**Hand-over: crop-spraying drone for district spray crews**

A state plant-health service will tender for battery-powered multirotor drones that spray field crops. Contractors fly them where ground is too wet or steep for a tractor. We plan on 1,000 a year.

What they need:
- 72 L of liquid, up to 76 kg.
- A hectare a minute at 18 L/ha, flying at up to 14 m/s. Droplet size must be adjustable in flight, whatever the rate.
- One charge covers a tankful: four minutes' spraying and two minutes' ferrying. Their chargers take 18-cell lithium packs, 66.6 V nominal.
- One person changes the pack without tools, so it may weigh 18 kg at most. Two people lift the empty machine with its pack: 80 kg at most.
- The filling mouth is no more than 900 mm above the ground.
- It packs down by hand, without tools, on to a trailer bay 1.9 m by 1.6 m. It must refuse to start if anything that packs down isn't locked.
- A landing with a full tank, taken as three times its weight, does no damage.
- Contractors are paid by the litre, so the contents must be known to within 5%.
- They start before sunrise. The machine must sense obstacles all round and show the pilot what lies ahead.
- It lives in spray mist, dust and sun, and is hosed down daily.
- Propellers come from a common store and must fit any machine without matching.

Price is middle of the range: lost spraying days hurt them more than the purchase, but the tender compares prices.

We are sprayer makers with our own moulding and light-metal shops. We can't lay up composites or mould carbon-filled plastics, and our moulded walls must stay under 8 mm. Assembly is by hand.

# The design

**What has to be lifted**

The liquid is 76 kg. I estimate 64 kg for the empty machine with its pack, but I size for 70 kg, because harness and screws always grow. That makes 360 N of thrust a rotor in loaded hover (4 × 360 N = 1,440 N, or 147 kg).

Six or eight rotors could survive a dead motor. They would also need more motors, controllers and, with an arm each, more joints to lock every morning. I take four, but a failed motor then brings the machine down; until a fence keeps people clear of that, the hazard is open.

Large rotors save current. At 1,422 mm across, a disc has 1.59 m², and the air goes through it at √(360 / (2 × 1.2 × 1.59)) = 9.7 m/s. Four rotors then need 14 kW ideally, or 21.5 kW from the battery at 65% overall: 323 A. Rotors of 1,200 mm would draw nearly a fifth more. Six minutes at 323 A take 32 Ah, even if the tank stayed full, so I choose a 38 Ah pack.

**Where 72 litres can sit**

The tank is about 555 mm deep. On top of a flat central deck at 462 mm its mouth would stand near 1,055 mm. So I hang the tank through the frame: two decks, front and rear, are joined by two rails, and the tank's belly goes down between them. Its shoulders rest on four load sensors over the rails, and the mouth comes to about 800 mm. The price is tightness. There are only 8 mm between each side panel and its rail, and a full, warm tank can bulge that far.

The tank is rotomoulded HDPE, 4 mm thick. Blow moulding would be faster, but its tool is hard to repay at 1,000 a year. Four tapered sockets drop over cones on the sensors, so the tank locates itself.

The pack slides down behind the tank, into a recess in its back. On top it would stand in the way of filling. Guides lead it on to floating blade contacts and a sprung latch holds it.

**Arms that pass each other**

Folding downwards is out: the arms are longer than the decks are high. They swing on nearly upright hinges instead, the front pair back along the tank and the rear pair forward. At one height they would collide, so the rear deck stands 130 mm higher. Both decks tilt by 7 degrees, which brings the open rotors back to within about 6 mm of one level. The discs clear each other by over 300 mm. Packed, the rear blades lie straight back along their arms; turned 10 degrees inward they would strike the tank's neck.

At top speed, 2,700 rpm, thrust reaches about 620 N. On a rear arm that bends the tube at the mouth of its root with 620 × 0.753 = 467 N m. A bought carbon tube of 50 × 46 mm sees 134 MPa there. If the 10 mm hinge sleeve alone passes the bending into the 5 mm deck plates, 69 mm apart, each bears 620 × 0.825 / 0.069 = 7,400 N, or 148 MPa. I choose 7075-T6, which yields at about 500 MPa, for a wide margin.

A threaded collar could lock the joint, but it is slow and can be left half tight. I use a cam lever that goes past dead centre and pulls a link with 1,080 N. The link lies 73 mm from the pivot, so it holds 79 N m. Because of the tilt, thrust tries to fold the rear arms with 360 × 0.093 × 0.825 = 28 N m, and 48 N m at the peak. I choose the rotors' directions so that motor reaction pushes every arm against its open stop. A finger snaps over the shut lever. An inductive sensor sees the link's tail only when the arm is open and the lever shut, and the start is blocked without it.

The roots are drop-forged 6061, aged to T6, then machined; 4,000 a year repay the dies. Corner blocks, rail blocks and motor mounts are sawn from extruded profile, which suits shapes of constant section.

**Rotor and blade**

A loaded rotor needs about 4.7 kW at 215 rad/s, or 22 N m. The direct-drive outrunner gives 26 N m rated and 45 N m peak, against some 38 N m at top speed. A gearbox would save motor mass but add wear and oil. The bell's cap is milled into a fan that draws air up through the windings.

In forward flight a rigid rotor tips its hub. I estimate 63 N m at 14 m/s, still to be tested. It bends the 20 mm shaft with 80 MPa and loads the two 6004 bearings, 38 mm apart, with 1.7 kN each.

Carbon-filled blades are closed to us, so I use glass-filled nylon and make the root 16 mm thick. Shot in one piece, that breaks the wall limit. A core is moulded first and a skin over it, which keeps the walls under 6 mm. Nylon shouldn't carry the blade's pull, about 10 kN at 2,700 rpm, on a pin. A 5 mm eye of 7075 is moulded in and bears on the 16 mm bush with 125 MPa. The blades pivot by hand for packing, held by friction under a disc spring. Dowels locate the propeller, with hole positions held to 0.04 mm in the hub plates and 0.02 mm in the seats. The spacings can then still differ by 0.06 mm, against about 0.02 mm of play, so one dowel hole in each hub plate is a slot along their line, 0.2 mm longer.

**Liquid, current and dirt**

With pressure nozzles, a change of rate changes the droplets. Spinning discs let speed set droplet size, so I hang one atomizer under each rear motor. At 14,000 rpm the 66 mm disc's rim runs at 48.4 m/s, and flinging 10 L/min takes up to 0.176 × 48.4² = 412 W; the motor's 400 W suffice for the 9 L/min needed, 371 W, only if the drag of disc and shaft seal stays under 29 W. Two 10 L/min pumps sit under the tank, on a tee whose strainer screws out from below.

The rear arms carry hose and cables inside. Loose coils in the tubes pay out as an arm folds, and a liner rounds the root's edges. Motor current runs in two 1.5 mm copper sheets under the power board, parted by PTFE. That board has a closed, drained case with rubber glands; the signal board has a gasketed hood. Covers are moulded, and sunlit ones are ASA or painted PC-ABS.

**Building and mending it**

Each deck is built with its boards, then the rails are bolted on through dowel sleeves. Sensors, the lower nose cover, landing gear, arms, the other covers, tank, propellers and pack follow. The dowel holes of a deck's plates and rail blocks are reamed in line, so these stay a marked set and are replaced together. Fuses and motor plugs are reached at the rear case, once the tail's cover and tray are off.

**Check against the brief**

- 72 L and 76 kg: met. With a roof 25 mm lower, 72 L would be brim-full and spill under the lid. Those 25 mm over 0.16 m² add 4 L, which stay as air space.
- 18 L/min: the pumps are rated at 20 L/min together; the flow through hoses and valves is to be tested, as are the atomizers' power at 9 L/min each, droplet size and the swath needed, about 12 m at 14 m/s.
- One charge a tankful: 32 of 38 Ah on paper; to be flown.
- Chargers: met, 18 cells. Pack: met, 16 kg of the 18 kg allowed, without tools.
- Empty mass: met, 64 kg estimated and 70 kg allowed for, against 80 kg.
- Filling height: met, about 800 mm where 900 mm is the most.
- Trailer bay: met, about 1.65 × 1.4 m in a bay of 1.9 × 1.6 m, with the front blades trailing aft.
- Start blocked when unlocked: missed in part. The four arm latches are sensed, but the folding blades have neither lock nor sensor. Each blade needs a catch, and each arm a sensor that reads both before the start; how has to be worked out.
- Landing at three times weight: the skid legs see about 145 MPa by hand calculation; their 6061-T6 yields at about 240 MPa. The liquid lies forward of the middle, so each front load sensor sees about 3 × 80 × 0.61 / 2 = 73 kg. That is too much for a 50 kg sensor, so all four are rated at 100 kg. Their overload limit, like the whole load path, is to be tested.
- Contents within 5%: to be tested. I estimate that a warm tank leaning on the rails takes up to 3% off the reading. The sensors weigh, so density counts too: a mix of 76 kg in 72 L would read 5.6% too many litres if taken for water. The crew must be able to enter the density of each mix.
- Obstacles and darkness: an all-round radar, a camera and four lamps are fitted; range is to be tested.
- Mist, dust, sun and washing: to be tested.
- Any propeller on any machine: met. The dowel spacings of plate and seat differ by 0.06 mm at most, and the slot gives 0.1 mm either way.
- Price: not costed; parts, tools and assembly have to be before we tender.

The weak spots I accept are the heavy nylon blades and the matched decks. The single-motor risk I can't settle alone. The flight computer must keep the machine inside a fence, farther from people than a fall reaches; that distance has to be worked out, and the buyer must be asked whether such a fence is enough. There is also no wired stop button: the pilot cuts the motors by radio, and on the ground the flight computer stops them if the signal is lost. For handling, the crew draws the key from a switch on the pack's head, and the pack stays off. While the motors turn, the pack ignores that switch, so that shaking can't bring the machine down.

**Loose blades, no fence**

The model that follows lacks the blades' catches and their sensors, and the fence has no distance yet. Both hold up its release.

design.py (build123d, millimetres) builds the pieces and their assembly, and ends with product, the parts list, where each made piece names the folder of its shop programs. Its other words: bodies: what moves as one, the first standing still; joins: how the copies of a body hold; joints: a tree, each at 0 in the pose drawn; stops: copies that meet at the end of a range; springs: their two ends; cables: drawn only; order: each copy with the way it comes from, and how far; show: about six seconds of the product at work; bends: pressed aside as the other moves; limbs: a latch, tab or flap that bends as part of its piece; carries: the load of its use; yearly: how many are made in a year; spec: the ratings, loads, sizes and flows of such a product; drives: what moves each axis; tools: tool points with their payload; balances: it walks, flies, swims or balances; tolerances: datums, sizes and fits that matter, by piece. Part 1 of 6:

FILE: design.py
"""Crop-spraying quadcopter with a 19-gallon (72 L) tank, four folding arms and two centrifugal atomizers."""
import functools
import math

from build123d import *


FRONT, REAR = -1, 1
LEFT, RIGHT = -1, 1
ARMS = [(FRONT, LEFT), (FRONT, RIGHT), (REAR, LEFT), (REAR, RIGHT)]
PITCH = {3: 0.5, 4: 0.7, 5: 0.8, 6: 1.0, 8: 1.25, 10: 1.5}
CLEAR = {3: 3.4, 4: 4.5, 5: 5.5, 6: 6.6, 8: 9.0}
PIN_FIT, PIN_SPARE = 0.02, 0.6  # a dowel's holes are reamed so much under and over its size, and so much deeper
DRAFT = 1.5

# Frame: two decks, each a pair of plates, joined by two sloping rails
DECK_TILT = 7
DECK_Y = {FRONT: -416, REAR: 321}
DECK_Z = {FRONT: 462, REAR: 592}
DECK_GAP, PLATE_T = 64, 5
DECK_IN, DECK_OUT = DECK_GAP / 2, DECK_GAP / 2 + PLATE_T
PLATE_BACK = {FRONT: 83, REAR: 146}
RAIL_W, RAIL_H, RAIL_X = 30, 60, 190
RAIL_WALL, RAIL_SEAT, RAIL_BOLT_STEP, RAIL_OVERHANG, RAIL_ACCESS_D = 4, 85, 28, 50, 17
RAIL_BLOCK_W, RAIL_BLOCK_L, RAIL_GUARD_T, RAIL_GUARD_LIP = 20, 76, 3, 1
DOWEL_D, DOWEL_BORE, DOWEL_L, DOWEL_SEAT = 12, 8.4, 10, 7
RAIL_WASHER_D, RAIL_WASHER_T = 16, 4  # hardened and thick, to bridge the dowel's hole
HOSE_CLIP_Y, HOSE_CLIP_Z, HOSE_CLIP_REACH, HOSE_CLIP_H, HOSE_CLIP_T = 14, -18, 13.5, 8.3, 1.8  # P-clip 12 x 12
RAIL_IN, RAIL_OUT = RAIL_X - RAIL_W / 2, RAIL_X + RAIL_W / 2
BLOCK_THREAD, BLOCK_PIN_D, BLOCK_PIN_L, BLOCK_PIN_Y = 15, 6, 12, 14
BOARD_POST = {FRONT: 8, REAR: 12}
CABLE_HOLE, CABLE_HOLE_D = {FRONT: (127, 6), REAR: (128, 40)}, 28
GROMMET_D, GROMMET_BORE, GROMMET_LIP = 32, 23, 1.5
WEB_T, WEB_L, WEB_TAB, WEB_TAB_X, WEB_Y = 3, 210, 30, 45, {FRONT: 29, REAR: 53}

# Arms and folding joints; hinge sizes run from the middle of the collar, x along the tube, y toward the fold
PIVOT_X = 252
ARM_SWEEP = {FRONT: 34.5, REAR: 40}
ARM_L = {FRONT: 738, REAR: 775}
FOLD = {FRONT: 121, REAR: 127}
TUBE_D, TUBE_WALL, TUBE_START, TUBE_PAST = 50, 2, -38, 30
PIVOT_AT, PIVOT_D, PIVOT_BOSS_R = (-50, 27), 10, 15
BUSH_D, BUSH_L, BUSH_FLANGE_D, BUSH_FLANGE_T = 12, 12, 18, 1
ROOT_D, ROOT_END, ROOT_NOSE, ROOT_BORE, ROOT_HALF = 60, -66, 22, 34, 30.9
LINER_WALL, LINER_FLANGE_D, LINER_FLANGE_T = 2.4, 44, 2.5
COLLAR_BACK, COLLAR_FACE, COLLAR_SCREW_Z, WEAR_T = -10, 5, 43, 2.5
COLLAR = [(-57, -13, 4), (-30, -44, 30), (0, -58, 22), (42, -30, 30), (42, 30, 30), (0, 58, 22), (-30, 44, 30), (-57, 13, 4)]
FORGE_DRAFT, FORGE_STOCK = 3, 1
TUBE_SCREW_X, TUBE_SCREW_SEAT, TUBE_HOLE_D = -22, 29.2, 5.2
LINK_AT, LINK_AF, LINK_SLOT, LINK_SWING = (-62, -46), 8, 8.6, 22
LINK_ENDS, LINK_RUN_OUT, LINK_TAIL, LINK_PAST, LINK_FINE = (35, 23), 2, 22, 6, 0.75
LINK_WIRE, LINK_COIL_R, LINK_COIL_PITCH, LINK_COILS, LINK_SPRING_FREE = 1.2, 9.9, 6, 4, 80  # wound up so many degrees when the latch is shut
LINK_HOOK_X, LINK_HOOK_L, LINK_HOOK_R, LINK_LEG_Y = 24, 7, 2, 10
ANCHOR_D, ANCHOR_JOURNAL_D, CAM_PIN_D = 18, 8, 12
CAM_R, CAM_THROW, CAM_PAST_CENTRE = 12, 4, 15
# two stacks of disc springs DIN 2093 A (outside, bore, thickness, free height) bear the wear plate under the cam: shut, they pull the link with 1,080 N
LATCH_SPRING, LATCH_SPRINGS, LATCH_SQUEEZE, LATCH_SPRING_Z = (12.5, 6.2, 0.7, 1), 4, 0.7, 12.5
COLLAR_RELIEF, COLLAR_RELIEF_Y, COLLAR_RELIEF_R = 0.4, -12, 8  # room for the wear plate to give as the cam passes its centre
CATCH_T, CATCH_W, CATCH_HOOK, CATCH_PLAY, CATCH_TAB, CATCH_OPEN = 2, 16, 2, 0.4, 10, 8
LEVER_L, LEVER_W, LEVER_GAP, LEVER_T, LEVER_PAD_X, LEVER_OPEN = 100, 21, 6.5, 5, 84, 75
LEVER_RANGE = {FRONT: 107, REAR: 112}
CAM_X = COLLAR_FACE + WEAR_T + CAM_R + CAM_THROW * math.cos(math.radians(CAM_PAST_CENTRE))
SOCKET_AT, SOCKET_PCD, BLOCK_FACE = (-92, -45), 48, -73
SOCKET_BOLTS = [(SOCKET_PCD / 2 * math.cos(math.radians(a)), SOCKET_PCD / 2 * math.sin(math.radians(a))) for a in (60, 180, 300)]
# the sensor reads the flank of the link's tail, which lies before it only while the shut lever holds the link in the open arm's collar; else the link's spring keeps it 5 mm off
SENSOR_X, SENSOR_GAP, SENSOR_SEAT, SENSOR_L, SENSOR_PITCH = -80, 0.5, -31, 35, 1
SEAL_AT, SEAL_W, SEAL_T, SEAL_BORE, SEAL_SQUEEZE = (-88, 1), 35, 8, 29, 1.2
BAND_FROM, BAND_L, BAND_D = 124, 42, 55.5
CLIP_REACH = {FRONT: 140, REAR: 328}
CLIP_W, CLIP_WALL, CLIP_BORE, CLIP_MOUTH = 34, 7.6, 52, 40
CLIP_WEB, CLIP_FOOT_T, CLIP_FOOT_L, CLIP_SCREW_Y, CLIP_SCREW_Z = 5, 6, 58, {FRONT: 16, REAR: -6}, 10
JAW_ROOTS = {FRONT: (138, -138), REAR: (175, -138)}  # upper and lower jaw

# Motor pods; sizes run from the tube's axis under the motor, x outward, z up
MOUNT_FROM, MOUNT_TO, MOUNT_TOP, MOUNT_TABLE_T, MOUNT_W, MOUNT_WALL = -45, 30, 38, 8, 72, 4
MOUNT_KEY_X, MOUNT_KEY_Y, MOUNT_KEY_W, MOUNT_PLAY = {LEFT: -16, RIGHT: 2}, 33, 12, 0.1  # a screw into a hole of the tube sets the thrust axis
MOUNT_PAD_Z, MOUNT_PAD_W, MOUNT_PAD_T, MOUNT_HOLE_D, TUBE_DROP_D = -36, 46, 6, 28, 22
MOUNT_EAR_Y, MOUNT_EAR_T, MOUNT_SLIT, MOUNT_CLAMP_X = -35.5, 9, 2, (-30, 15)
GUARD_SCREW_X, GUARD_SCREW_Z = (-34, 20), 33
GUARD_WALL, GUARD_TOP, GUARD_BOTTOM, GUARD_RADII, GUARD_CENTRE = 2.5, 63, -52, (87, 72), 6
GUARD_NECK_X, GUARD_STEP_X, GUARD_NECK_W, GUARD_NECK_Z = -165, -107, 42, 30
GUARD_HOSE_X, GUARD_HOSE_PORT = 68, (20, 44)
GUARD_PANEL_W, GUARD_PANEL_Z, GUARD_PANEL_RISE, GUARD_PANEL_R = 60, 28, 2, 14
MOTOR_SCREW = 21
CARRIER_D, CARRIER_H, CARRIER_RIM, CARRIER_HUB_D, CARRIER_SPOKE, CARRIER_SPOKES, CARRIER_BOSS_D = 85, 50, 4, 50, 2, 16, 11
CARRIER_FOOT_D, CARRIER_FOOT_H = 72, 8  # the rim stands clear of the mount, so that cooling air enters all round
BEARING_ID, BEARING_OD, BEARING_W, BEARING_SPLIT, CARRIER_BORE = 20, 42, 12, 27, 34  # bearing 6004
BEARING_SEAT, BEARING_SLIDE = BEARING_OD - 0.02, BEARING_OD + 0.02  # N7 below; G7 above, where the outer ring floats on a wave washer
WAVE_WASHER_OD, WAVE_WASHER_ID, WAVE_WASHER_T, WAVE_WASHER_HIGH = 41, 34.5, 0.5, 1.6  # 3 high when free
STATOR_ID, STATOR_OD, STATOR_FROM, STATOR_H, STATOR_SLOTS = 83, 111.5, 11, 42, 36
WINDING_HEAD, PHASE_X, PHASE_Z, PHASE_STEP = 3.5, -55, 41, 9
CAN_D, CAN_ID, CAN_FROM, CAN_TO, MAGNET_ID, POLES = 122, 118, 49, 100, 113, 42
CAP_D, CAP_RIM_Z, CAP_RIM_T, CAP_TOP, CAP_FLAT_D, CAP_SPIGOT = 132, 106.5, 2, 111, 112, 4
# the cap is a centrifugal fan: two groups of channels draw air up through carrier and windings, and blow it out under the rim
FAN_CHANNELS, FAN_STEP, FAN_VANE, FAN_ROOT_R, FAN_ROOF = 6, 24, 6, 4.2, 106
SHAFT_HEAD_D, SHAFT_HEAD_T, SHAFT_TIGHT, SHAFT_THREAD = 26, 3, 0.04, 18  # hardened; the rotor bends it with 80 MPa at 14 m/s
SEAT_L, SEAT_W, SEAT_FOOT_H, SEAT_H, SEAT_ARCH, SEAT_ARCH_H, SEAT_TABLE = 110, 30, 17, 25, 66, 8, 44
SEAT_ROOT_R = 8
SEAT_SCREWS = [(x, y) for x in (-7, 7) for y in (-44, 44)]
ROTOR_PIN_D, ROTOR_PIN_L, SEAT_PINS, HUB_PINS = 5, 12, [(0, -38.5), (0, 38.5)], [(-10, 0), (10, 0)]  # dowels that centre and drive the propeller
HUB_PIN_POSITION, SEAT_PIN_POSITION = 0.04, 0.02  # tolerance zones of the dowel holes between hub plate and seat
HUB_SLOT = 0.2  # the hub plate's second dowel hole is a slot, so much longer along their line; its width is H7, and its middle is held like the first hole
HUB_L, HUB_W, HUB_T, HUB_SCREW_Y, BLADE_AT = 132, 42, 5, 11, 46
BLADE_ROOT_T, BLADE_ROOT_R, BLADE_ROOT_END, BLADE_DRAFT, FRICTION_D, FRICTION_T, BLADE_FOLD, BLADE_RANGE = 16, 30, 50, 2, 40, 2, 90, 116
BLADE_BUSH_D, BLADE_BORE = 16, 18
BLADE_BOLT_D, BLADE_BOLT_L, BLADE_BOLT_THREAD, BLADE_BOLT_HEAD = 10, 30, 13, (16, 7, 5)  # shoulder screw ISO 7379 10 x 30, M8: its plain shank bears in both hub plates
# a metal eye is moulded into each root and alone bears on the bush: it takes the blade's pull, 5.8 kN in loaded hover and 10 kN at 2,700 rpm
EYE_T, EYE_COVER, EYE_PLAY, EYE_KEY_D = 5, 3.5, 0.1, 4
EYE_KEYS = [(x, s * y) for x, y in ((13, 19), (23, 19), (33, 19), (43, 19), (21, 8), (31, 8)) for s in (-1, 1)]  # the nylon runs through these holes
DOVETAIL_L, DOVETAIL_W, DOVETAIL_ANGLE, DOVETAIL_GAP = 10, 11, 12, 3  # it holds the core on the eye for the second shot
BLADE_SPRING, BLADE_SPRING_ROOM = (31.5, 16.3, 0.8, 1.85), 1.2  # disc spring DIN 2093 C: outside, bore, thickness, free height; it presses with 600 N
HUB_GAP = BLADE_ROOT_T + 2 * FRICTION_T + BLADE_SPRING_ROOM
ROTOR_D = 1422  # 56 inch
# radius from the pivot, leading edge, trailing edge, pitch angle, thickness, rise, and the share of the root's square section that is left;
# in moist nylon the blade is free of flutter to 3,300 rpm and of divergence to 4,800, and runs at 2,700 at most
BLADE = [(BLADE_ROOT_END, BLADE_ROOT_R, -BLADE_ROOT_R, 0, BLADE_ROOT_T, 0, 1), (64, 30, -31, 1, 15.8, 0.2, 0.9), (92, 31, -41, 10, 15, 1.8, 0.35), (128, 34, -58, 19, 13.2, 4.3, 0), (175, 38, -70, 19, 12, 7.3, 0),
         (230, 37, -66, 16, 11, 11, 0), (330, 33, -54, 12.5, 9, 17, 0), (450, 27, -41, 10, 6.5, 25, 0), (570, 20, -30, 8, 4.2, 34, 0), (635, 11, -25, 7, 3, 39, 0), (ROTOR_D / 2 - BLADE_AT, -4, -22, 7, 2, 41, 0)]
# the blade is shot in two layers, so that no wall is over 5.5 mm: the core's radius from the pivot, and the shares of the chord between which it lies
BLADE_CORE = [(BLADE_ROOT_END, EYE_COVER / BLADE_ROOT_R / 2, 1 - EYE_COVER / BLADE_ROOT_R / 2), (92, 0.06, 0.93), (128, 0.045, 0.78), (230, 0.045, 0.67), (330, 0.06, 0.6), (450, 0.1, 0.48), (490, 0.14, 0.4)]
CORE_SHARE, CORE_PIP_D, CORE_PIP_ROWS, BLADE_GATE, GATE_STUB = EYE_T / BLADE_ROOT_T, 4, (11, 19, 27), (4, 2.5), 0.25
ROTOR_ANGLE = {(FRONT, LEFT): 0, (FRONT, RIGHT): 76, (REAR, LEFT): 149, (REAR, RIGHT): 158}
ESC_FROM, ESC_TO, ESC_W, ESC_Z, ESC_H = -280, -110, 78, 33, 28
SADDLE_X, SADDLE_L, SADDLE_CAP_L, SADDLE_SCREWS = -224, 108, 66, [(x, y) for x in (-22, 22) for y in (-33, 33)]
CLAMP_SLIT, CLAMP_WALL, CLAMP_EAR_H, CLAMP_BOSS_D = 1, 3.5, 8, 10.5
CAP_RIB_X, CAP_RIB_W, CAP_RIB_H = (-10, 10), 3, 2.5
ROD_X, ROD_L, ROD_STUD = -246, 183, 16
TUBE_PORT_X, TUBE_PORT, TUBE_PORT_R, TRIM_T, TRIM_GRIP = -133, (48, 30), 12, 1.2, 3

# Atomizers; depths run down the stalk from the pad under the motor
STALK_LEAN, STALK_D, STALK_WALL, STALK_FROM, STALK_TO = 5, 26, 1.5, 12, 194
BRACKET_D, BRACKET_T, BRACKET_L, BRACKET_SCREW, BRACKET_BOLT_Z, NECK_D = 66, 4, 62, 17.5, 50, 34
NECK_RING_D, NECK_RING_L = 40, 12
HOUSING_TOP, HOUSING_SHOULDER, HOUSING_END, HOUSING_D, HOUSING_WALL, HOUSING_BOLT_Z = 166, 196, 260, 58, 3, 177
HOUSING_RIM_D, HOUSING_RIM_H, HOUSING_RIBS = 61, 12, range(90, 271, 30)
HOUSING_SCREW_R, SPINNER_D, SPINNER_END, SPINNER_SHAFT_D = 25, 34, 326, 6
DISC_Z, DISC_D, DISC_T, DISC_HUB_D, DISC_HUB_L, DISC_VANES = 338, 66, 2.5, 12, 10, 24
VALVE_X, VALVE_TOP, VALVE_END, VALVE_D, VALVE_SCREW_Z = 52, 160, 311, 15, 214
FEED_D, FEED_BORE, FEED_SLOPE, FEED_L, FEED_SEAT = 8, 6, 32, 38, 10
HOSE_D = 12  # spray hose 12 x 8

# Landing gear
SKID_D, SKID_WALL, SKID_BEND_R, FOOT_D, FOOT_L, LEG_STRAIGHT = 28, 2, 70, 34, 34, 112
SKID_Z = FOOT_D / 2
SKID_RUN = [(216, -601, SKID_Z), (216, -434, SKID_Z), (211, -279, 114), (224, 245, 114), (232, 396, SKID_Z), (232, 576, SKID_Z)]
SOCKET_D, SOCKET_L, SOCKET_FLANGE_D, SOCKET_FLANGE_T, SOCKET_BOLT_Z = 36, 48, 62, 5, 24
BAR_D, BAR_Z, BAR_WALL, BAR_SHORT, BAR_BOLT = {FRONT: 28, REAR: 20}, {FRONT: 263, REAR: 251}, 1.5, 17, 46
TEE_H, TEE_L, TEE_EAR_T, TEE_COLLAR_D = 76, 62, 4, 52
SMALL_CLAMP_L, SMALL_CLAMP_Y, SMALL_CLAMP_H = 24, 21, 18.5
PEG_D, PEG_L, PEG_HOLE_D = 3.9, 2.5, 4
LIGHT_Z, LIGHT_W, LIGHT_H, LIGHT_T, LIGHT_OUT = 158, 52, 100, 20, 52
RADAR_Y, RADAR_D, RADAR_BOTTOM, RADAR_HEAD, RADAR_SCREW = -425, 85, 70, (112, 84, 42), (48, 34)
SHELF_T, SHELF_W, SHELF_BACK, SHELF_CLAMP_X = 4, 236, -338, 42
SPRAY_BOX, SPRAY_BOX_Y, SPRAY_BOX_SCREW = (222, 84, 56), -388, (96, 30)

# Tank; its facets are those of a core that is rounded outward by TANK_R
TANK_R, TANK_WALL, TANK_BOTTOM, TANK_EAVES, TANK_LEDGE, LEDGE_SLOPE = 12, 4, 236, 727, 572, 0.3
TANK_FRONT, TANK_SIDE, TANK_WAIST, TANK_REAR, TANK_TOE = -219, 208, 147, 178, -348
RECESS_PLAY, RECESS_R, RECESS_FOOT_R, RECESS_BLEND, RECESS_DRAFT = 7, 18, 11, 7, 1  # for the battery
PANEL_RISE, PANEL_FRONT, PANEL_REAR, PANEL_TIP = 8, -155, -10, (-118, 325)  # the panels stiffen the sides
TANK_BLENDS = (10, 6, 2)
NECK_Y, TANK_NECK_D, TANK_NECK_TOP, TANK_MOUTH_D = -14, 254, 791, 183.5
OUTLET_Y, OUTLET_D = -135, 42
WEIGH_Y, WEIGH_RISE, WEIGH_SCREW = {FRONT: -172, REAR: 140}, 74, 12
LOCATOR_H, LOCATOR_D, LOCATOR_TAPER, LOCATOR_PLAY, LOCATOR_R = 32, 19, 4, 2, 1.5  # the tank drops on to four cones, and lifts off them
RING_D, RING_T, RING_DEPTH, RING_SKIRT_D = 236, 4, 10, 182.5
# the lid shuts in under a quarter turn: four helical ribs on its skirt run under four tabs of the ring
LID_THREAD_D, LID_LEAD, LID_STARTS, LID_PLAY, LID_TURN = 174, 32, 4, 0.7, 67
LID_RIB_H, LID_RIB_T, LID_RIB_FLANK, LID_RIB_ARC, TAB_AT, TAB_ARC, TAB_Z = 3.5, 3, 6, 64, 20, 20, 1.2
LID_D, LID_WALL, LID_GRIP, LID_GRIP_X = 204, 3, (42, 62, 24), 52
GASKET_T, GASKET_SQUEEZE = 3, 0.3
VENT_D, VENT_R, VENT_VALVE_D = 3, 5, 16
PUMP_Z, PUMP_D, PUMP_L, OUTLET_W = 200, 58, 96, 64

# Covers; each level is a height over the seam and half an outline, from the middle of the outer end round one side
COVER_WALL, NOSE_SEAM, SEAM_GAP = 2.8, -88, 0.4
COWL_SEAT, CHIN_SEAT, TAIL_SEAT = DECK_OUT - NOSE_SEAM - SEAM_GAP, DECK_OUT + NOSE_SEAM, DECK_OUT - SEAM_GAP / 2
NOSE_RIM = [(0, -201), (104, -199), (160, -188), (209, -160), (231, -98), (220, 230)]
NOSE_RIDGE = [(0, -199), (104, -197), (160, -186), (207, -158), (229, -97), (218, 228)]
NOSE_ROUND = (0.3, 0.05, 0.4, 0.45, 0.3, 0.05)
COWL_BAND = [(0, NOSE_RIM), (52, NOSE_RIDGE)]
COWL_HOOD = [(52, NOSE_RIDGE),
             (90, [(0, -177), (108, -171), (162, -169), (205, -147), (226, -90), (216, 227)]),
             (125, [(0, -146), (112, -137), (158, -142), (198, -129), (221, -76), (214, 226)]),
             (160, [(0, -100), (116, -88), (153, -104), (190, -99), (213, -52), (210, 225)]),
             (185, [(0, -44), (118, -34), (150, -62), (183, -64), (204, -20), (204, 224)]),
             (205, [(0, 26), (118, 32), (148, -18), (177, -26), (194, 15), (196, 223)]),
             (228, [(0, 115), (118, 116), (147, 38), (170, 28), (182, 62), (186, 222)]),
             (252, [(0, 196), (118, 194), (146, 104), (162, 94), (169, 120), (173, 221)])]
COWL_EYE = [(100, -191, 0.5), (140, -184, 60), (167, -174, 40), (193, -151, 40), (197, -114, 1), (181, -139, 40), (156, -164, 60), (128, -180, 80)]
EYE_LIP_W, EYE_LIP_H = 2.5, 4
COWL_EDGE = [(46, -12, 4), (60, 28, 4), (128, 28, 15), (156, 80, 6), (200, 112, 20), (250, 104)]
COWL_NOTCH_Y, COWL_NOTCH_H, COWL_WELLS = -101, 140, [(104, -62)]
NOSE_TAB_X, NOSE_TAB, NOSE_SCREW_Z, CHIN_SCREW_X, CHIN_SCREW_Z = 116, (16, 4, 30), 21, 76, 30
NOSE_TAB_SEAT, NOSE_TAB_LEAN, CAMERA_SEAT, CAMERA_BAR = 2.4, 1, 3, (10, 8)  # the walls' inner faces under these screws
INSERT_D, INSERT_L = 4, 4  # heat-set insert M3
CHIN = [(0, NOSE_RIM),
        (14, [(0, -195), (104, -193), (159, -182), (206, -155), (227, -95), (217, 228)]),
        (58, [(0, -120), (104, -120), (156, -116), (192, -106), (208, -74), (204, 226)]),
        (66, [(0, -98), (104, -97), (150, -94), (182, -86), (197, -62), (193, 224)])]
CHIN_EDGE = [(138, 0, 6), (152, -64, 6), (200, -64, 6), (208, -26, 2), (250, -26)]
CHIN_WELLS = [(122, -58), (122, -18)]
LAMP_X, LAMP_Y, LAMP_SIZE, CAMERA_Y, CAMERA_SIZE, INSET_SEAT = 104, -135, (74, 24), -141, (38, 32), 22
# the camera's lens stands upright at the back of a recess and looks along the deck: 7 degrees up on the ground, level in cruise; it sees 30 degrees over that line
CAMERA_LENS_D, CAMERA_LENS_Z, CAMERA_FACE_Y, CAMERA_ROOF_Z, CAMERA_DEPTH, CAMERA_RIM = 11, 47, 6, 33, 20, 1.5
TAIL_RIM = [(0, -176), (140, -172), (210, -112), (212, 70)]
TAIL_ROUND = (0.3, 0.2, 0.15, 0.05)
TAIL_COVER = [(0, TAIL_RIM), (48, [(0, -172), (138, -168), (207, -110), (209, 68)]), (70, [(0, -160), (132, -156), (196, -104), (198, 66)]), (79, [(0, -136), (120, -132), (172, -92), (174, 64)])]
TAIL_TRAY = [(0, TAIL_RIM), (50, [(0, -170), (136, -166), (203, -108), (205, 68)]), (92, [(0, -146), (120, -142), (174, -94), (176, 66)]), (102, [(0, -126), (108, -122), (156, -84), (158, 64)])]
TAIL_COVER_EDGE = [(110, -98, 6), (110, 8, 6), (250, 8)]
TAIL_TRAY_EDGE = [(114, -52, 6), (114, 8, 4), (148, 8, 4), (152, -58, 10), (250, -58)]
TAIL_NOTCH_Y, TAIL_NOTCH_H, TAIL_WELLS = -102, 52, [(132, -72), (104, -116)]
TRAY_DRAIN_Y, DRAIN_D = -118, 4
RTK_AT, RTK_FOOT, RTK_SEAT, RTK_D, RTK_L = (152, 32), 50, 104, 32, 64
WELL_D, WELL_FLOOR = 9.5, 2.5

# Battery and electronics, on the decks
# 13 L for 2.5 kWh; the pack's front stands plumb in a recess of the tank, and its management board lies in the wedge that this leaves
BATTERY_W, BATTERY_FROM, BATTERY_TO, BATTERY_BOTTOM, BATTERY_TOP, BATTERY_CHAMFER, BATTERY_SHOULDER = 206, -174, 46, -150, 120, 6, 16
BATTERY_LATCH_W, BATTERY_LATCH_CATCH, BATTERY_LATCH_TRAVEL, BATTERY_LATCH_PLAY = 60, 4, 6, 0.5
BATTERY_KEY_D, BATTERY_KEY_H, BATTERY_KEY_Y = 20, 3, 57  # key switch on the pack's head; with the key drawn the pack stays off
CRADLE_X, CRADLE_T, CRADLE_BEND_R, CRADLE_EDGE, CRADLE_TOP, CRADLE_FLOOR, CRADLE_WINDOW = 108, 2.5, 3, 129, (-40, 40), (-102, 40), (150, 84)
CRADLE_SCREWS = [(x, y) for x in (-122, 122) for y in (-29, 29)]
GUIDE_Y, GUIDE_W, GUIDE_H, GUIDE_WALL, GUIDE_FROM, GUIDE_TO, GUIDE_SCREW_Z = 10, 12, 11, 3, -144, 78, (-134, -94, -54)
GUIDE_TAPER, GUIDE_TIP, GUIDE_PLAY, GUIDE_FUNNEL = 36, 3, 0.3, (26, 25)  # the pack's grooves open to this width over this height
PLUG_Y, PLUG_SIZE, PLUG_SCREW_X, PLUG_COLLAR, PLUG_GAP, PLUG_FLOAT = 74, (120, 34, 22), 70, (74, 10), 1.5, 1
BUS_X, BUS_Y, BUS_SIZE, BUS_SCREW_Z, TERMINAL_SIZE, TERMINAL_HOLE_D = 24, 79.5, (20, 5), 10, (24, 14, 36), 11
TERMINAL_Y = BUS_Y - BUS_SIZE[1] / 2 - TERMINAL_SIZE[1] / 2
OUTLET_SIZE, OUTLET_AT, POLE_STEP, POLE_HOLE_D = (22, 28, 16), (76, 15), 13, 6
POWER_PLUG_NOSE, POWER_PLUG_IN, POWER_PLUG_GRIP, POWER_PLUG_ENTRY = (24, 12, 3), 10, (16, 28, 18), 3
BOARD_T = {FRONT: 1.6, REAR: 2.4}
# the motors' current runs in two copper sheets under the power board, one turned over; a PTFE sheet, which bears the heat of soldering, parts them
BUS_BAR = [(0, -38), (38, -38, 4), (47, -29, 4), (85, -29, 4), (85, 29, 4)]
BUS_BAR_T, BUS_BAR_GAP, BUS_BAR_CLEAR, BUS_FILM_T, BUS_FILM_LAP, SOLDER_PLAY = 1.5, 2.5, 2.5, 1, 1, 0.3
BUS_PIN_L = BOARD_T[REAR] + BUS_BAR_GAP + 2 * BUS_BAR_T + BUS_FILM_T + 0.5
BOARD_SIZE, BOARD_Y, BOARD_INSET = {FRONT: (170, 74), REAR: (176, 78)}, {FRONT: -22, REAR: 98}, 5
# the power board lies in a closed, insulating case between the rear plates; behind its screwed door lie the fuses and the terminals' screws, and the motors' plugs go in from outside
CASE_SIZE, CASE_BACK, CASE_WALL, CASE_R, CASE_DRAFT = (197, 62.3, 84), 140, 2.4, 3.5, 0.6
CASE_LIP, CASE_NOTCH_L, CASE_RIB_T, CASE_RIB_H, CASE_DRAINS = 10, 76, 1.2, 3, [(-70, 135), (70, 135)]
CASE_EAR_X, CASE_EAR_D, CASE_EAR_T, DOOR_T = 103.5, 8.4, 4, 3
DOOR_SEAL_T, DOOR_SEAL_ROOM, CASE_GASKET_T, CASE_GASKET_W = 3, 2, 4, 10  # closed-cell foam, squeezed by a quarter to a third
BOARD_Z = {FRONT: DECK_OUT + BOARD_POST[FRONT], REAR: CASE_WALL + BOARD_POST[REAR] - DECK_IN}
# sockets along the signal board's front edge (x) and side edges (y), and standing on the power board (x, y, height of the lead); one on each side
FRONT_SOCKETS = {"camera": 0, "module": 22, "nose lamp": 44, "floodlight": 66}
SIDE_SOCKETS = {"arm sensor": -22, "load sensor": -11, "motor signal": 2, "trunk": 19}
SOCKET_PEG_D, SOCKET_PEG_STEP, SOCKET_PEG_IN = 1.65, 15.8, 2.45  # pegs of the two 16-pin JST PUD sockets
POWER_SOCKETS = {"trunk": (51, -22, 14), "motor signal": (51, -8, 8), "atomizer": (51, 6, 13), "load sensor": (51, 22, 12), "arm sensor": (30, 14, 6), "satellite": (51, 32, 16)}
SOCKET_Z = {FRONT: BOARD_Z[FRONT] + BOARD_T[FRONT] + 4, REAR: BOARD_Z[REAR] + BOARD_T[REAR] + 8}
POLE_Z = BOARD_Z[REAR] + BOARD_T[REAR] + OUTLET_SIZE[2] / 2
POWER_D, PHASE_D = 8, 8  # 16 mm2
LEAD_D = {"trunk": 7, "module": 6, "motor signal": 5, "pump": 5, "atomizer": 6.5, "battery": 4, "camera": 4, "floodlight": 4, "flow meter": 4,
          "arm sensor": 3, "level switch": 3, "load sensor": 3, "nose lamp": 3, "satellite": 3, "aerial": 3}
# the signal board lies under a hood; rubber glands close hood and case round the cables
HOOD_SIZE, HOOD_Y, HOOD_R, HOOD_WALL, HOOD_DRAFT = (192, 92, 27), -24.5, 9, 2.5, 2
HOOD_SCREWS, HOOD_EAR_D, HOOD_EAR_T = [(x, y) for x in (-82, 82) for y in (-52.5, 52.5)], 9, 4
FLAT_SEAL_T, FLAT_SEAL_ROOM, GLAND_T, GLAND_SQUEEZE, GLAND_H = 2, 1.6, 6, 0.8, 21
FRONT_GLAND_L, SIDE_GLAND_L, SIDE_GLAND_Y, BAY_X = 148, 58, -22, 93
MODULE_SIZE, MODULE_AT, MODULE_SCREW = (74, 62, 26), (56, -28), (44, 22)


def sin(degrees):
    return math.sin(math.radians(degrees))


def cos(degrees):
    return math.cos(math.radians(degrees))


def tan(degrees):
    return math.tan(math.radians(degrees))


def point(frame, x=0, y=0, z=0):
    return (frame * Pos(x, y, z)).position


def way(frame, x=0, y=0, z=0):
    return (point(frame, x, y, z) - frame.position).normalized()


def frame_at(origin, x_dir, up):
    """A frame with its x along x_dir and its z as near to up as that allows."""
    x_dir, up = Vector(x_dir).normalized(), Vector(up)
    return Plane(origin, x_dir, up - x_dir * up.dot(x_dir)).location


def square(x, y):
    return [(i * x, j * y) for i in (-1, 1) for j in (-1, 1)]


def both_sides(points):
    return [*points, *[(-p[0], *p[1:]) for p in reversed(points) if p[0]]]


def bends(points, closed):
    """Lines and arcs through (corner, radius) pairs."""
    ends = []
    for k, (corner, radius) in enumerate(points):
        if not radius:
            ends.append((corner, None, corner))
            continue
        a, b = (points[k - 1][0] - corner).normalized(), (points[(k + 1) % len(points)][0] - corner).normalized()
        half = a.get_angle(b) / 2
        ends.append((corner + a * (radius / tan(half)), corner + (a + b).normalized() * (radius / sin(half) - radius), corner + b * (radius / tan(half))))
    edges = []
    for k, (start, middle, end) in enumerate(ends):
        if middle is not None:
            edges.append(Edge.make_three_point_arc(start, middle, end))
        if closed or k < len(ends) - 1:
            edges.append(Edge.make_line(end, ends[(k + 1) % len(ends)][0]))
    return Wire(edges)


def anticlockwise(points):
    return points if sum(a[0] * b[1] - a[1] * b[0] for a, b in zip(points, [*points[1:], points[0]])) > 0 else points[::-1]


def sketch(points, plane=Plane.XY):
    """The face inside corners (x, y) or (x, y, radius) on a plane."""
    return plane * Face(bends([(Vector(p[0], p[1]), p[2] if len(p) > 2 else 0) for p in anticlockwise(points)], True))


def oblong(w, h, r=0, x=0, y=0):
    return [(x - w / 2, y - h / 2, r), (x + w / 2, y - h / 2, r), (x + w / 2, y + h / 2, r), (x - w / 2, y + h / 2, r)]


def inset(points, by):
    """The outline with each side moved inward; by is one size, or one for each side."""
    points = anticlockwise(points)
    sides = [Vector(b[0] - a[0], b[1] - a[1]).normalized() for a, b in zip(points, [*points[1:], points[0]])]
    moves = by if isinstance(by, list) else [by] * len(points)
    out = []
    for k, p in enumerate(points):
        a, b = sides[k - 1], sides[k]
        turn = a.cross(b).Z
        if isinstance(by, list) and abs(turn) < 0.5:
            shift = (Vector(-a.Y, a.X) * moves[k - 1] + Vector(-b.Y, b.X) * moves[k]) / (1 + a.dot(b))
        else:
            shift = (b * moves[k - 1] - a * moves[k]) / turn
        radius = p[2] if len(p) > 2 else 0
        out.append((p[0] + shift.X, p[1] + shift.Y, radius and max(radius - math.copysign(1, turn) * moves[k], 0.3)))
    return out


def prism(points, start, end, plane=Plane.XY, draft=0):
    """A sketch drawn out from start to end; with draft it narrows toward the end."""
    if not draft:
        return Solid.extrude(sketch(points, plane.offset(start)), plane.z_dir * (end - start))
    far = inset(points, abs(end - start) * tan(draft))
    return Solid.make_loft([sketch(points, plane.offset(start)).outer_wire(), sketch(far, plane.offset(end)).outer_wire()], ruled=True)


def rod(start, end, d, end_d=None):
    start, end = Vector(start), Vector(end)
    plane = Plane(start, z_dir=end - start)
    return Solid.make_cone(d / 2, end_d / 2, (end - start).length, plane) if end_d else Solid.make_cylinder(d / 2, (end - start).length, plane)


def post(x, y, z0, z1, d, draft=0):
    return rod((x, y, z0), (x, y, z1), d, d - 2 * abs(z1 - z0) * tan(draft) if draft else None)


def hexagon(af):
    return [(af / 2 / cos(30) * cos(a), af / 2 / cos(30) * sin(a)) for a in range(0, 360, 60)]


def hole(at, along, d, depth, kind="drill", blind=False, pitch=None):
    """One entry of a hole table; kind is drill, ream or tap."""
    return {"at": Vector(at), "along": Vector(along).normalized(), "d": d, "depth": depth, "kind": kind, "blind": blind, "pitch": pitch or PITCH.get(d)}


def drill(table):
    """Cuts a hole table into the part that is being built; a blind thread has three pitches of core hole under it."""
    tools = []
    for h in table:
        tools.append(rod(h["at"], h["at"] + h["along"] * h["depth"], h["d"]))
        if h["kind"] == "tap" and h["blind"]:
            tools.append(rod(h["at"], h["at"] + h["along"] * (h["depth"] + 3 * h["pitch"]), h["d"] - h["pitch"]))
    cut(*tools)


def cut(*tools):
    add(list(tools), mode=Mode.SUBTRACT)


def keep(tool):
    add(tool, mode=Mode.INTERSECT)


def eased(rows, count):
    """Rows of numbers at even steps of the first, on curves through the given rows that never overshoot."""
    rates = [[(v - u) / (b[0] - a[0]) for u, v in zip(a, b)] for a, b in zip(rows, rows[1:])]
    slopes = [rates[0], *([2 * p * q / (p + q) if p * q > 0 else 0 for p, q in zip(a, b)] for a, b in zip(rates, rates[1:])), rates[-1]]
    out = []
    for i in range(count):
        s = rows[0][0] + (rows[-1][0] - rows[0][0]) * i / (count - 1)
        k = max(n for n in range(len(rows) - 1) if rows[n][0] <= s + 1e-9)
        h = rows[k + 1][0] - rows[k][0]
        t = (s - rows[k][0]) / h
        out.append([(1 + 2 * t) * (1 - t) ** 2 * a + t * (1 - t) ** 2 * h * p + t * t * (3 - 2 * t) * b + t * t * (t - 1) * h * q for a, b, p, q in zip(rows[k], rows[k + 1], slopes[k], slopes[k + 1])])
    return out


# Frames of the decks, hinges, pods and stalks

def deck(end):
    return Pos(0, DECK_Y[end], DECK_Z[end]) * Rot(-DECK_TILT, 0, 0)


def hinge_on_deck(end, side):
    along = Vector(side * cos(ARM_SWEEP[end]), end * sin(ARM_SWEEP[end]))
    return Plane((side * PIVOT_X, 0, 0), along, (0, 0, -side * end)).location * Pos(-PIVOT_AT[0], -PIVOT_AT[1], 0)


def deck_point(end, side, x, y):
    p = point(hinge_on_deck(end, side), x, y)
    return p.X, p.Y


def hinge(end, side):
    return deck(end) * hinge_on_deck(end, side)


def upright(end, side, x=0, y=0):
    """A place on the hinge with z up, whichever way up the arm's root is fitted."""
    return frame_at(point(hinge(end, side), x, y), way(hinge(end, side), x=1), way(deck(end), z=1))


def pod(end, side):
    return frame_at(point(hinge(end, side), ARM_L[end]), way(hinge(end, side), x=1), (0, 0, 1))


FLIP = Rot(180, 0, 0)
ALONG_X = Rot(0, 90, 0)
STALK_TILT = Location((0, 0, 0), (1, 1, 0), -STALK_LEAN)


def bracket_place(side):
    return pod(REAR, side) * Pos(0, 0, MOUNT_PAD_Z) * Rot(0, 0, 0 if side == RIGHT else 90)


def stalk(side):
    return bracket_place(side) * STALK_TILT * Rot(0, 0, 0 if side == RIGHT else -90)


RAIL_ENDS = [point(deck(end), 0, -end * RAIL_SEAT) for end in (FRONT, REAR)]
RAIL_L = round((RAIL_ENDS[1] - RAIL_ENDS[0]).length) + 2 * RAIL_OVERHANG
RAIL_SLOPE = (RAIL_ENDS[1] - RAIL_ENDS[0]).get_angle(Vector(0, 1, 0))


def rail(side):
    return Pos((RAIL_ENDS[0] + RAIL_ENDS[1]) / 2 + Vector(side * RAIL_X, 0, 0)) * Rot(RAIL_SLOPE, 0, 0)


def rail_height(y):
    return RAIL_ENDS[0].Z + (y - RAIL_ENDS[0].Y) * tan(RAIL_SLOPE)


def weigh_place(end, side):
    return Pos(side * RAIL_X, WEIGH_Y[end], round(rail_height(WEIGH_Y[end])) + WEIGH_RISE) * Rot(0, 0, 90 - 90 * side)


# Frame

def rail_bolts(end, side):
    return [deck(end) * Pos(side * RAIL_IN, -end * (RAIL_SEAT + k * RAIL_BOLT_STEP), 0) * Rot(0, side * 90, 0) for k in (-1, 0, 1)]


def weigh_screws(end, side):
    return [weigh_place(end, side) * Pos(RAIL_W / 2, y, -WEIGH_RISE) * Rot(0, 90, 0) for y in (-WEIGH_SCREW, WEIGH_SCREW)]


def clip_place(end, side):
    """On the rail's outer face, level with the folded arm: x outward, y up, z along the deck."""
    return Plane(point(deck(end), side * RAIL_OUT, -end * CLIP_REACH[end]), (side, 0, 0), way(deck(end), y=-side)).location


def clip_drop(end):
    """Height of the rail's centre line over the folded arm, at the clip."""
    return round(-end * (CLIP_REACH[end] - RAIL_SEAT) * tan(RAIL_SLOPE + DECK_TILT))


def clip_screws(end, side):
    return [clip_place(end, side) * Pos(0, clip_drop(end) + CLIP_SCREW_Y[end], z) * Rot(0, 90, 0) for z in (-CLIP_SCREW_Z, CLIP_SCREW_Z)]


def rail_holes(side):
    table, home = [], rail(side).inverse()
    for end in (FRONT, REAR):
        for k, bolt in enumerate(rail_bolts(end, side)):
            table.append(hole(point(home * bolt, z=RAIL_W), (-side, 0, 0), RAIL_ACCESS_D, RAIL_WALL + 1))
            table.append(hole(point(home * bolt), (side, 0, 0), *((CLEAR[8], RAIL_WALL + 1) if k == 1 else (DOWEL_D, RAIL_WALL + 1, "ream"))))
        table += [hole(point(home * screw), (-side, 0, 0), 4, RAIL_WALL + 1, "tap") for screw in weigh_screws(end, side) + clip_screws(end, side)]
    return table


def make_side_rail(side):
    with BuildPart() as part:
        with BuildSketch(Plane.XZ):
            Rectangle(RAIL_W, RAIL_H)
            Rectangle(RAIL_W - 2 * RAIL_WALL, RAIL_H - 2 * RAIL_WALL, mode=Mode.SUBTRACT)
        extrude(amount=RAIL_L / 2, both=True)
        drill(rail_holes(side))
    return part.part


RAIL_GUARD = [oblong(RAIL_W - 2 * less, RAIL_H - 2 * less, 1) for less in (0, RAIL_WALL + RAIL_GUARD_LIP)]


def make_rail_guard():
    """It keeps the cables off the edges of a rail's end."""
    with BuildPart() as part:
        extrude(sketch(RAIL_GUARD[0]), RAIL_GUARD_T)
        extrude(sketch(RAIL_GUARD[1]), RAIL_GUARD_T, mode=Mode.SUBTRACT)
    return part.part


def rail_block_section():
    with BuildSketch() as section:
        RectangleRounded(RAIL_BLOCK_W, RAIL_BLOCK_L, 3)
    return section.sketch


def end_threads(points):
    return [hole((x, y, up * DECK_IN), (0, 0, -up), 6, BLOCK_THREAD, "tap", True) for x, y in points for up in (-1, 1)]


RAIL_BLOCK_HOLES = (end_threads([(0, k * RAIL_BOLT_STEP) for k in (-1, 0, 1)])
                    + [hole((RAIL_BLOCK_W / 2, k * RAIL_BOLT_STEP, 0), (-1, 0, 0), 8, RAIL_BLOCK_W, "tap") for k in (-1, 0, 1)]
                    + [hole((RAIL_BLOCK_W / 2, y, 0), (-1, 0, 0), DOWEL_D, DOWEL_SEAT, "ream") for y in (-RAIL_BOLT_STEP, RAIL_BOLT_STEP)]
                    + [hole((0, y, up * DECK_IN), (0, 0, -up), BLOCK_PIN_D - PIN_FIT, BLOCK_PIN_L - PLATE_T + PIN_SPARE, "ream") for y in (-BLOCK_PIN_Y, BLOCK_PIN_Y) for up in (-1, 1)]
                    + [hole((-RAIL_BLOCK_W / 2, y, HOSE_CLIP_Z), (1, 0, 0), 5, 10, "tap", True) for y in (-HOSE_CLIP_Y, HOSE_CLIP_Y)])


def make_rail_block():
    with BuildPart() as part:
        extrude(rail_block_section(), DECK_IN, both=True)
        drill(RAIL_BLOCK_HOLES)
    return part.part


def corner_block_section():
    """Three screw bosses, the nose that the open arm bears on, a seat for the latch sensor's nut, and a notch whose sides stop the link's tail."""
    (ax, ay), face = (a - b for a, b in zip(LINK_AT, SOCKET_AT)), BLOCK_FACE - SOCKET_AT[0]
    floor = ax - LINK_TAIL - 1
    notch = [(face, ay - 3), (floor, ay - 3, 0.6), *[(x, ay + 3 / cos(LINK_SWING) + (ax - x) * tan(LINK_SWING), r) for x, r in ((floor, 0.6), (face, 0))]]
    nose = [(ROOT_END - SOCKET_AT[0] - y * tan(FORGE_DRAFT), y - SOCKET_AT[1], 1) for y in (-29, -18)]
    with BuildSketch() as section:
        add(sketch([(-38, 0, 7), (2, SENSOR_SEAT, 4), (face + 1.5, SENSOR_SEAT, 1), (face + 1.5, -16, 3), (face, -12, 3), *notch, (face, 15.5, 1), *nose, (4, 28.5, 3), (4, 12, 3), (-18, 12, 8)]))
        add(sketch([(-17, 0, 3), (3, -14, 3), (3, 7, 3), (-6, 7, 3)]), mode=Mode.SUBTRACT)
    return section.sketch


SENSOR_REACH = LINK_AT[1] - 3 - SOCKET_AT[1] - SENSOR_SEAT
CORNER_BLOCK_HOLES = end_threads(SOCKET_BOLTS) + [hole((SENSOR_X - SOCKET_AT[0], SENSOR_SEAT, 0), (0, 1, 0), 8, SENSOR_REACH, "tap", pitch=SENSOR_PITCH)]


def make_corner_block():
    with BuildPart() as part:
        extrude(corner_block_section(), DECK_IN, both=True)
        drill(CORNER_BLOCK_HOLES)
    return part.part


def corner_bolts(end, side):
    return [deck_point(end, side, SOCKET_AT[0] + x, SOCKET_AT[1] + y) for x, y in SOCKET_BOLTS]


def block_bolts(end, side):
    return [(side * (RAIL_IN - RAIL_BLOCK_W / 2), -end * (RAIL_SEAT + k * RAIL_BOLT_STEP)) for k in (-1, 0, 1)]


def block_pins(end, side):
    return [(side * (RAIL_IN - RAIL_BLOCK_W / 2), y - end * RAIL_SEAT) for y in (-BLOCK_PIN_Y, BLOCK_PIN_Y)]

def board_holes(end):
    return square(BOARD_SIZE[end][0] / 2 - BOARD_INSET, BOARD_SIZE[end][1] / 2 - BOARD_INSET)


def board_screws(end):
    return [(x, y + BOARD_Y[end]) for x, y in board_holes(end)]


def cover_screws(end, upper):
    wells = TAIL_WELLS if end == REAR else COWL_WELLS if upper else CHIN_WELLS
    return [(side * x, -end * y) for x, y in wells for side in (LEFT, RIGHT)]


def plate_section(end, upper):
    """A deck plate as it is cut: outline, windows and bolt holes."""
    wing, back = RAIL_IN - 1.5, end * PLATE_BACK[end]
    half = [(0, back), (115, back, 20), (*deck_point(end, RIGHT, -68, -80), 15), (*deck_point(end, RIGHT, -46, -54), 10), (*deck_point(end, RIGHT, -44, 0), 40),
            (*deck_point(end, RIGHT, -30, 36), 15), (PIVOT_X - 2, -end * 18, 15), (wing, -end * 18, 5), (wing, -end * 124, 4), (wing - 20, -end * 124, 4)]
    if end == FRONT:
        half += [(wing - 20, 50, 20), (120, 36, 20)]
    else:
        bay, (near, far) = BATTERY_W / 2 + 1, (GUIDE_Y + s * (GUIDE_W / 2 + 0.15) for s in (-1, 1))
        half += [(wing - 20, CRADLE_TOP[0], 20), (bay, CRADLE_TOP[0], 5), (bay, near, 0.5), (CRADLE_X, near), (CRADLE_X, far), (bay, far, 0.5), (bay, BATTERY_TO + 1, 5)]
    with BuildSketch() as section:
        add(sketch(both_sides(half[1:])))
        with Locations([p for side in (LEFT, RIGHT) for p in corner_bolts(end, side) + block_bolts(end, side)]):
            Circle(CLEAR[6] / 2, mode=Mode.SUBTRACT)
        with Locations([(side * WEB_TAB_X, WEB_Y[end]) for side in (LEFT, RIGHT)]):
            RectangleRounded(WEB_TAB + 1.2, WEB_T + 0.6, 0.5, mode=Mode.SUBTRACT)
        if not upper and end == FRONT:
            with Locations((0, -26)):
                RectangleRounded(12, 70, 5, mode=Mode.SUBTRACT)
        if upper and end == REAR:
            with Locations((0, BUS_Y)):
                RectangleRounded(PLUG_COLLAR[0] + 2, PLUG_COLLAR[1] + 2, 4, mode=Mode.SUBTRACT)
        if not upper and end == REAR:
            with Locations(CASE_DRAINS):
                Circle(DRAIN_D / 2 + 1, mode=Mode.SUBTRACT)
        if upper or end == FRONT:
            with Locations([(side * CABLE_HOLE[end][0], CABLE_HOLE[end][1]) for side in (LEFT, RIGHT)]):
                Circle(CABLE_HOLE_D / 2, mode=Mode.SUBTRACT)
    return section.sketch


def plate_holes(end, upper):
    """What is drilled, reamed and tapped in a deck plate."""
    def through(points, d, kind):
        return [hole((x, y, PLATE_T), (0, 0, -1), d, PLATE_T, kind) for x, y in points]
    def at_hinges(at):
        return [deck_point(end, side, *at) for side in (LEFT, RIGHT)]
    table = through(at_hinges(PIVOT_AT), PIVOT_D, "ream") + through(at_hinges(LINK_AT), ANCHOR_JOURNAL_D, "ream") + through(cover_screws(end, upper), 4, "tap")
    table += through([p for side in (LEFT, RIGHT) for p in block_pins(end, side)], BLOCK_PIN_D + PIN_FIT, "ream")
    if upper and end == FRONT:
        table += through([(x, y + HOOD_Y) for x, y in HOOD_SCREWS] + board_screws(end), 3, "tap")
    if not upper and end == REAR:
        table += through(CRADLE_SCREWS, 5, "tap") + through(board_screws(end), CLEAR[3], "drill")
    if upper and end == REAR:
        table += through([(side * PLUG_SCREW_X, PLUG_Y) for side in (LEFT, RIGHT)], 5, "tap")
    if not upper and end == FRONT:
        table += through([(side * MODULE_AT[0] + x, MODULE_AT[1] + y) for side in (LEFT, RIGHT) for x, y in square(*MODULE_SCREW)], 3, "tap")
    return table


def make_deck_plate(end, upper):
    with BuildPart() as part:
        extrude(plate_section(end, upper), PLATE_T)
        drill(plate_holes(end, upper))
    return part.part


def web_section():
    with BuildSketch() as section:
        Rectangle(WEB_L, DECK_GAP)
        with GridLocations(2 * WEB_TAB_X, 1, 2, 1):
            Rectangle(WEB_TAB, 2 * DECK_OUT - 1)
    return section.sketch


def make_deck_web():
    with BuildPart() as part:
        extrude(web_section(), WEB_T)
    return part.part


def pole_pins(pole):
    """Holes of the plus (1) or minus (-1) pins in the power board; the left outlets are turned half round, so the poles mirror each other."""
    outlets = [(pole * x, y - math.copysign(POLE_STEP / 2, x), POLE_HOLE_D) for x, y in square(*OUTLET_AT)]
    return [(-pole * BUS_X, TERMINAL_Y - BOARD_Y[REAR], TERMINAL_HOLE_D), *outlets]


def make_board(end):
    with BuildPart() as part:
        with BuildSketch():
            RectangleRounded(*BOARD_SIZE[end], 3)
            with Locations(board_holes(end)):
                Circle(1.6, mode=Mode.SUBTRACT)
            if end == REAR:
                for x, y, d in pole_pins(1) + pole_pins(-1):
                    with Locations((x, y)):
                        Circle(d / 2, mode=Mode.SUBTRACT)
            else:
                x, y = (size / 2 - SOCKET_PEG_IN for size in BOARD_SIZE[end])
                for along in (-SOCKET_PEG_STEP / 2, SOCKET_PEG_STEP / 2):
                    with Locations((x, SIDE_SOCKETS["trunk"] + along), (along - FRONT_SOCKETS["module"], -y)):
                        Circle(SOCKET_PEG_D / 2, mode=Mode.SUBTRACT)
        extrude(amount=BOARD_T[end])
    return part.part


def bus_bar_section():
    """The plus bar: soldered to its own pole's pins, clear of the other's."""
    with BuildSketch() as section:
        add(sketch(both_sides(BUS_BAR[1:])))
        for x, y, d in pole_pins(1) + [(x, y, d + 2 * BUS_BAR_CLEAR) for x, y, d in pole_pins(-1)]:
            with Locations((x, y)):
                Circle(d / 2, mode=Mode.SUBTRACT)
    return section.sketch


def make_bus_bar():
    with BuildPart() as part:
        extrude(bus_bar_section(), BUS_BAR_T)
    return part.part


def bus_film_section():
    """It fits the minus pins, and leaves the plus bar's solder joints open to the eye."""
    with BuildSketch() as section:
        add(sketch(inset(both_sides(BUS_BAR[1:]), -BUS_FILM_LAP)))
        for x, y, d in pole_pins(-1) + [(x, y, d + 2 * (BUS_BAR_CLEAR - BUS_FILM_LAP)) for x, y, d in pole_pins(1)]:
            with Locations((x, y)):
                Circle(d / 2, mode=Mode.SUBTRACT)
    return section.sketch


def make_bus_film():
    with BuildPart() as part:
        extrude(bus_film_section(), BUS_FILM_T)
    return part.part


SEAL_OUTLINE = oblong(SEAL_W, DECK_GAP + 2 * SEAL_SQUEEZE, 2)


def make_cable_seal():
    with BuildPart() as part:
        extrude(sketch(SEAL_OUTLINE), SEAL_T)
        cut(post(0, 0, 0, SEAL_T, SEAL_BORE))
    return part.part


def clip_centre(end):
    """How far out from the rail the jaws' middle lies, so that the folded tube seats in them."""
    splay = 90 + ARM_SWEEP[end] - FOLD[end]
    return PIVOT_X + (PIVOT_AT[1] - TUBE_D / 2) / cos(splay) + CLIP_REACH[end] * tan(splay) - CLIP_W / 2 * (tan(splay) - tan(0.7)) + CLIP_BORE / 2 - RAIL_OUT


def clip_holes(end):
    return [hole((CLIP_FOOT_T, clip_drop(end) + CLIP_SCREW_Y[end], z), (-1, 0, 0), CLEAR[4], CLIP_FOOT_T) for z in (-CLIP_SCREW_Z, CLIP_SCREW_Z)]


def jaw_root(end, up):
    r, angle = (CLIP_BORE + CLIP_WALL) / 2, JAW_ROOTS[end][up < 0]
    return clip_centre(end) + r * cos(angle), r * sin(angle)


def clip_moulding(end):
    """Two springy jaws of hard TPU (Shore 72 D) on a webbed bracket; they catch the folded arm."""
    centre, drop, up, mouth = clip_centre(end), clip_drop(end), -end, CLIP_MOUTH
    outside, half, foot = CLIP_BORE / 2 + CLIP_WALL, CLIP_W / 2, CLIP_FOOT_T / 2
    near, middle, far = drop - up * (CLIP_FOOT_L / 2 - 5), drop - up * 5, drop + up * CLIP_FOOT_L / 2
    tips = [jaw_root(end, s) for s in (-up, up)]
    def strut(a, b):
        across = Vector(a[1] - b[1], b[0] - a[0]).normalized() * (CLIP_WEB / 2)
        return [(p[0] + s * across.X, p[1] + s * across.Y) for p, s in ((a, 1), (b, 1), (b, -1), (a, -1))]
    with BuildPart() as part:
        add(post(centre, 0, 0, half, 2 * outside, 0.7))
        add([prism(strut((foot, y), tip), 0, half, draft=0.7) for y, tip in zip((near, middle), tips)])
        add(prism([(foot, near), tips[0], (centre, 0), tips[1], (foot + 2, far - up), (foot, far - up)], 0, CLIP_WEB / 2, draft=1))
        add(prism(oblong(CLIP_FOOT_T, CLIP_FOOT_L, x=foot, y=drop), 0, half, draft=0.6))
        keep(prism(oblong(200, 400, x=100), 0, half + 1, draft=0.6))
        cut(post(centre, 0, 0, half, CLIP_BORE, -0.7))
        cut(prism([(centre, -mouth / 2), (centre + 16, -mouth / 2), (centre + 48, -mouth), (centre + 48, mouth), (centre + 16, mouth / 2), (centre, mouth / 2)], 0, half, draft=-0.7))
        mirror(about=Plane.XY)
    return part.part


def make_arm_clip(end):
    with BuildPart() as part:
        add(clip_moulding(end))
        drill(clip_holes(end))
    return part.part


# Folding joint

def root_forging(stock):
    """The arm root as it leaves the dies, which part at y = 0; stock lies on the faces that are machined."""
    lean = tan(FORGE_DRAFT)
    def between(x0, x1, lean1=lean):
        return prism([(x0, 0), (x0 + 70 * lean, -70), (x1 - 70 * lean1, -70), (x1, 0), (x1 - 70 * lean1, 70), (x0 + 70 * lean, 70)][:6 if lean1 else 3] + ([] if lean1 else [(x1, 70), (x0 + 70 * lean, 70)]), -70, 70)
    px, py = PIVOT_AT
    top = ROOT_HALF + stock + (45 * lean if stock else 0)
    with BuildPart() as part:
        add(rod((ROOT_END, 0, 0), (ROOT_NOSE + 5, 0, 0), ROOT_D) & (between(ROOT_END, ROOT_NOSE + stock + 30 * lean) if stock else between(ROOT_END, ROOT_NOSE, 0)))
        add(prism(COLLAR, COLLAR_BACK, COLLAR_FACE + 6, Plane.YZ) & (between(COLLAR_BACK, COLLAR_FACE + stock + 57 * lean) if stock else between(COLLAR_BACK, COLLAR_FACE, 0)))
        boss = prism([(ROOT_END + 0.5, 0), (px + 24, 0), (px + PIVOT_BOSS_R - 2, py + PIVOT_BOSS_R, 12), (ROOT_END + 0.5 + (py + PIVOT_BOSS_R) * lean, py + PIVOT_BOSS_R, 12)], -top, top)
        add(boss & prism([(0, -top), (45, 45 * lean - top), (45, top - 45 * lean), (0, top)], -80, 0, Plane.YZ) if stock else boss)
    return part.part


COLLAR_HOLES = [hole((COLLAR_FACE, 0, z), (-1, 0, 0), 5, COLLAR_FACE - COLLAR_BACK, "tap") for z in (-COLLAR_SCREW_Z, COLLAR_SCREW_Z)]
SPOT_FACE_D, TUBE_PLAY, LEAD_IN = 12, 0.15, 0.5
SPRING_SEATS = [(LINK_AT[1], z) for z in (-LATCH_SPRING_Z, LATCH_SPRING_Z)]
SPRING_SEAT_D, SPRING_SEAT_X = LATCH_SPRING[0] + 0.2, COLLAR_FACE + LATCH_SQUEEZE - LATCH_SPRINGS * LATCH_SPRING[3]


def collar_relief():
    with BuildSketch(Plane.YZ.offset(COLLAR_FACE)) as relief:
        with Locations((COLLAR_RELIEF_Y - COLLAR_RELIEF_R, 0)):
            Rectangle(60, 140, align=(Align.MAX, Align.CENTER))
        Circle(ROOT_D / 2 + 0.2 + COLLAR_RELIEF_R, mode=Mode.SUBTRACT)
        offset(amount=COLLAR_RELIEF_R)
    return relief.sketch


def make_arm_root():
    with BuildPart() as part:
        add(root_forging(0))
        cut(rod((ROOT_END - 1, 0, 0), (0, 0, 0), ROOT_BORE), rod((TUBE_START, 0, 0), (ROOT_NOSE, 0, 0), TUBE_D + TUBE_PLAY))
        cut(rod((ROOT_NOSE, 0, 0), (ROOT_NOSE - LEAD_IN, 0, 0), TUBE_D + TUBE_PLAY + 2 * LEAD_IN, TUBE_D + TUBE_PLAY))
        cut(prism(oblong(40, LINK_SLOT, LINK_SLOT / 2 - 0.2, x=LINK_AT[1] - 14), COLLAR_BACK - 1, COLLAR_FACE + 1, Plane.YZ))
        extrude(collar_relief(), -COLLAR_RELIEF, mode=Mode.SUBTRACT)
        cut(*[rod((SPRING_SEAT_X, y, z), (COLLAR_FACE, y, z), SPRING_SEAT_D) for y, z in SPRING_SEATS])
        drill([hole((*PIVOT_AT, ROOT_HALF), (0, 0, -1), BUSH_D, 2 * ROOT_HALF, "ream"), *COLLAR_HOLES])
        for up in (-1, 1):
            cut(post(TUBE_SCREW_X, 0, up * TUBE_SCREW_SEAT, up * 35, SPOT_FACE_D))
            drill([hole((TUBE_SCREW_X, 0, up * TUBE_SCREW_SEAT), (0, 0, -up), 5, 8, "tap")])
    return part.part


LINER_L = TUBE_START - ROOT_END
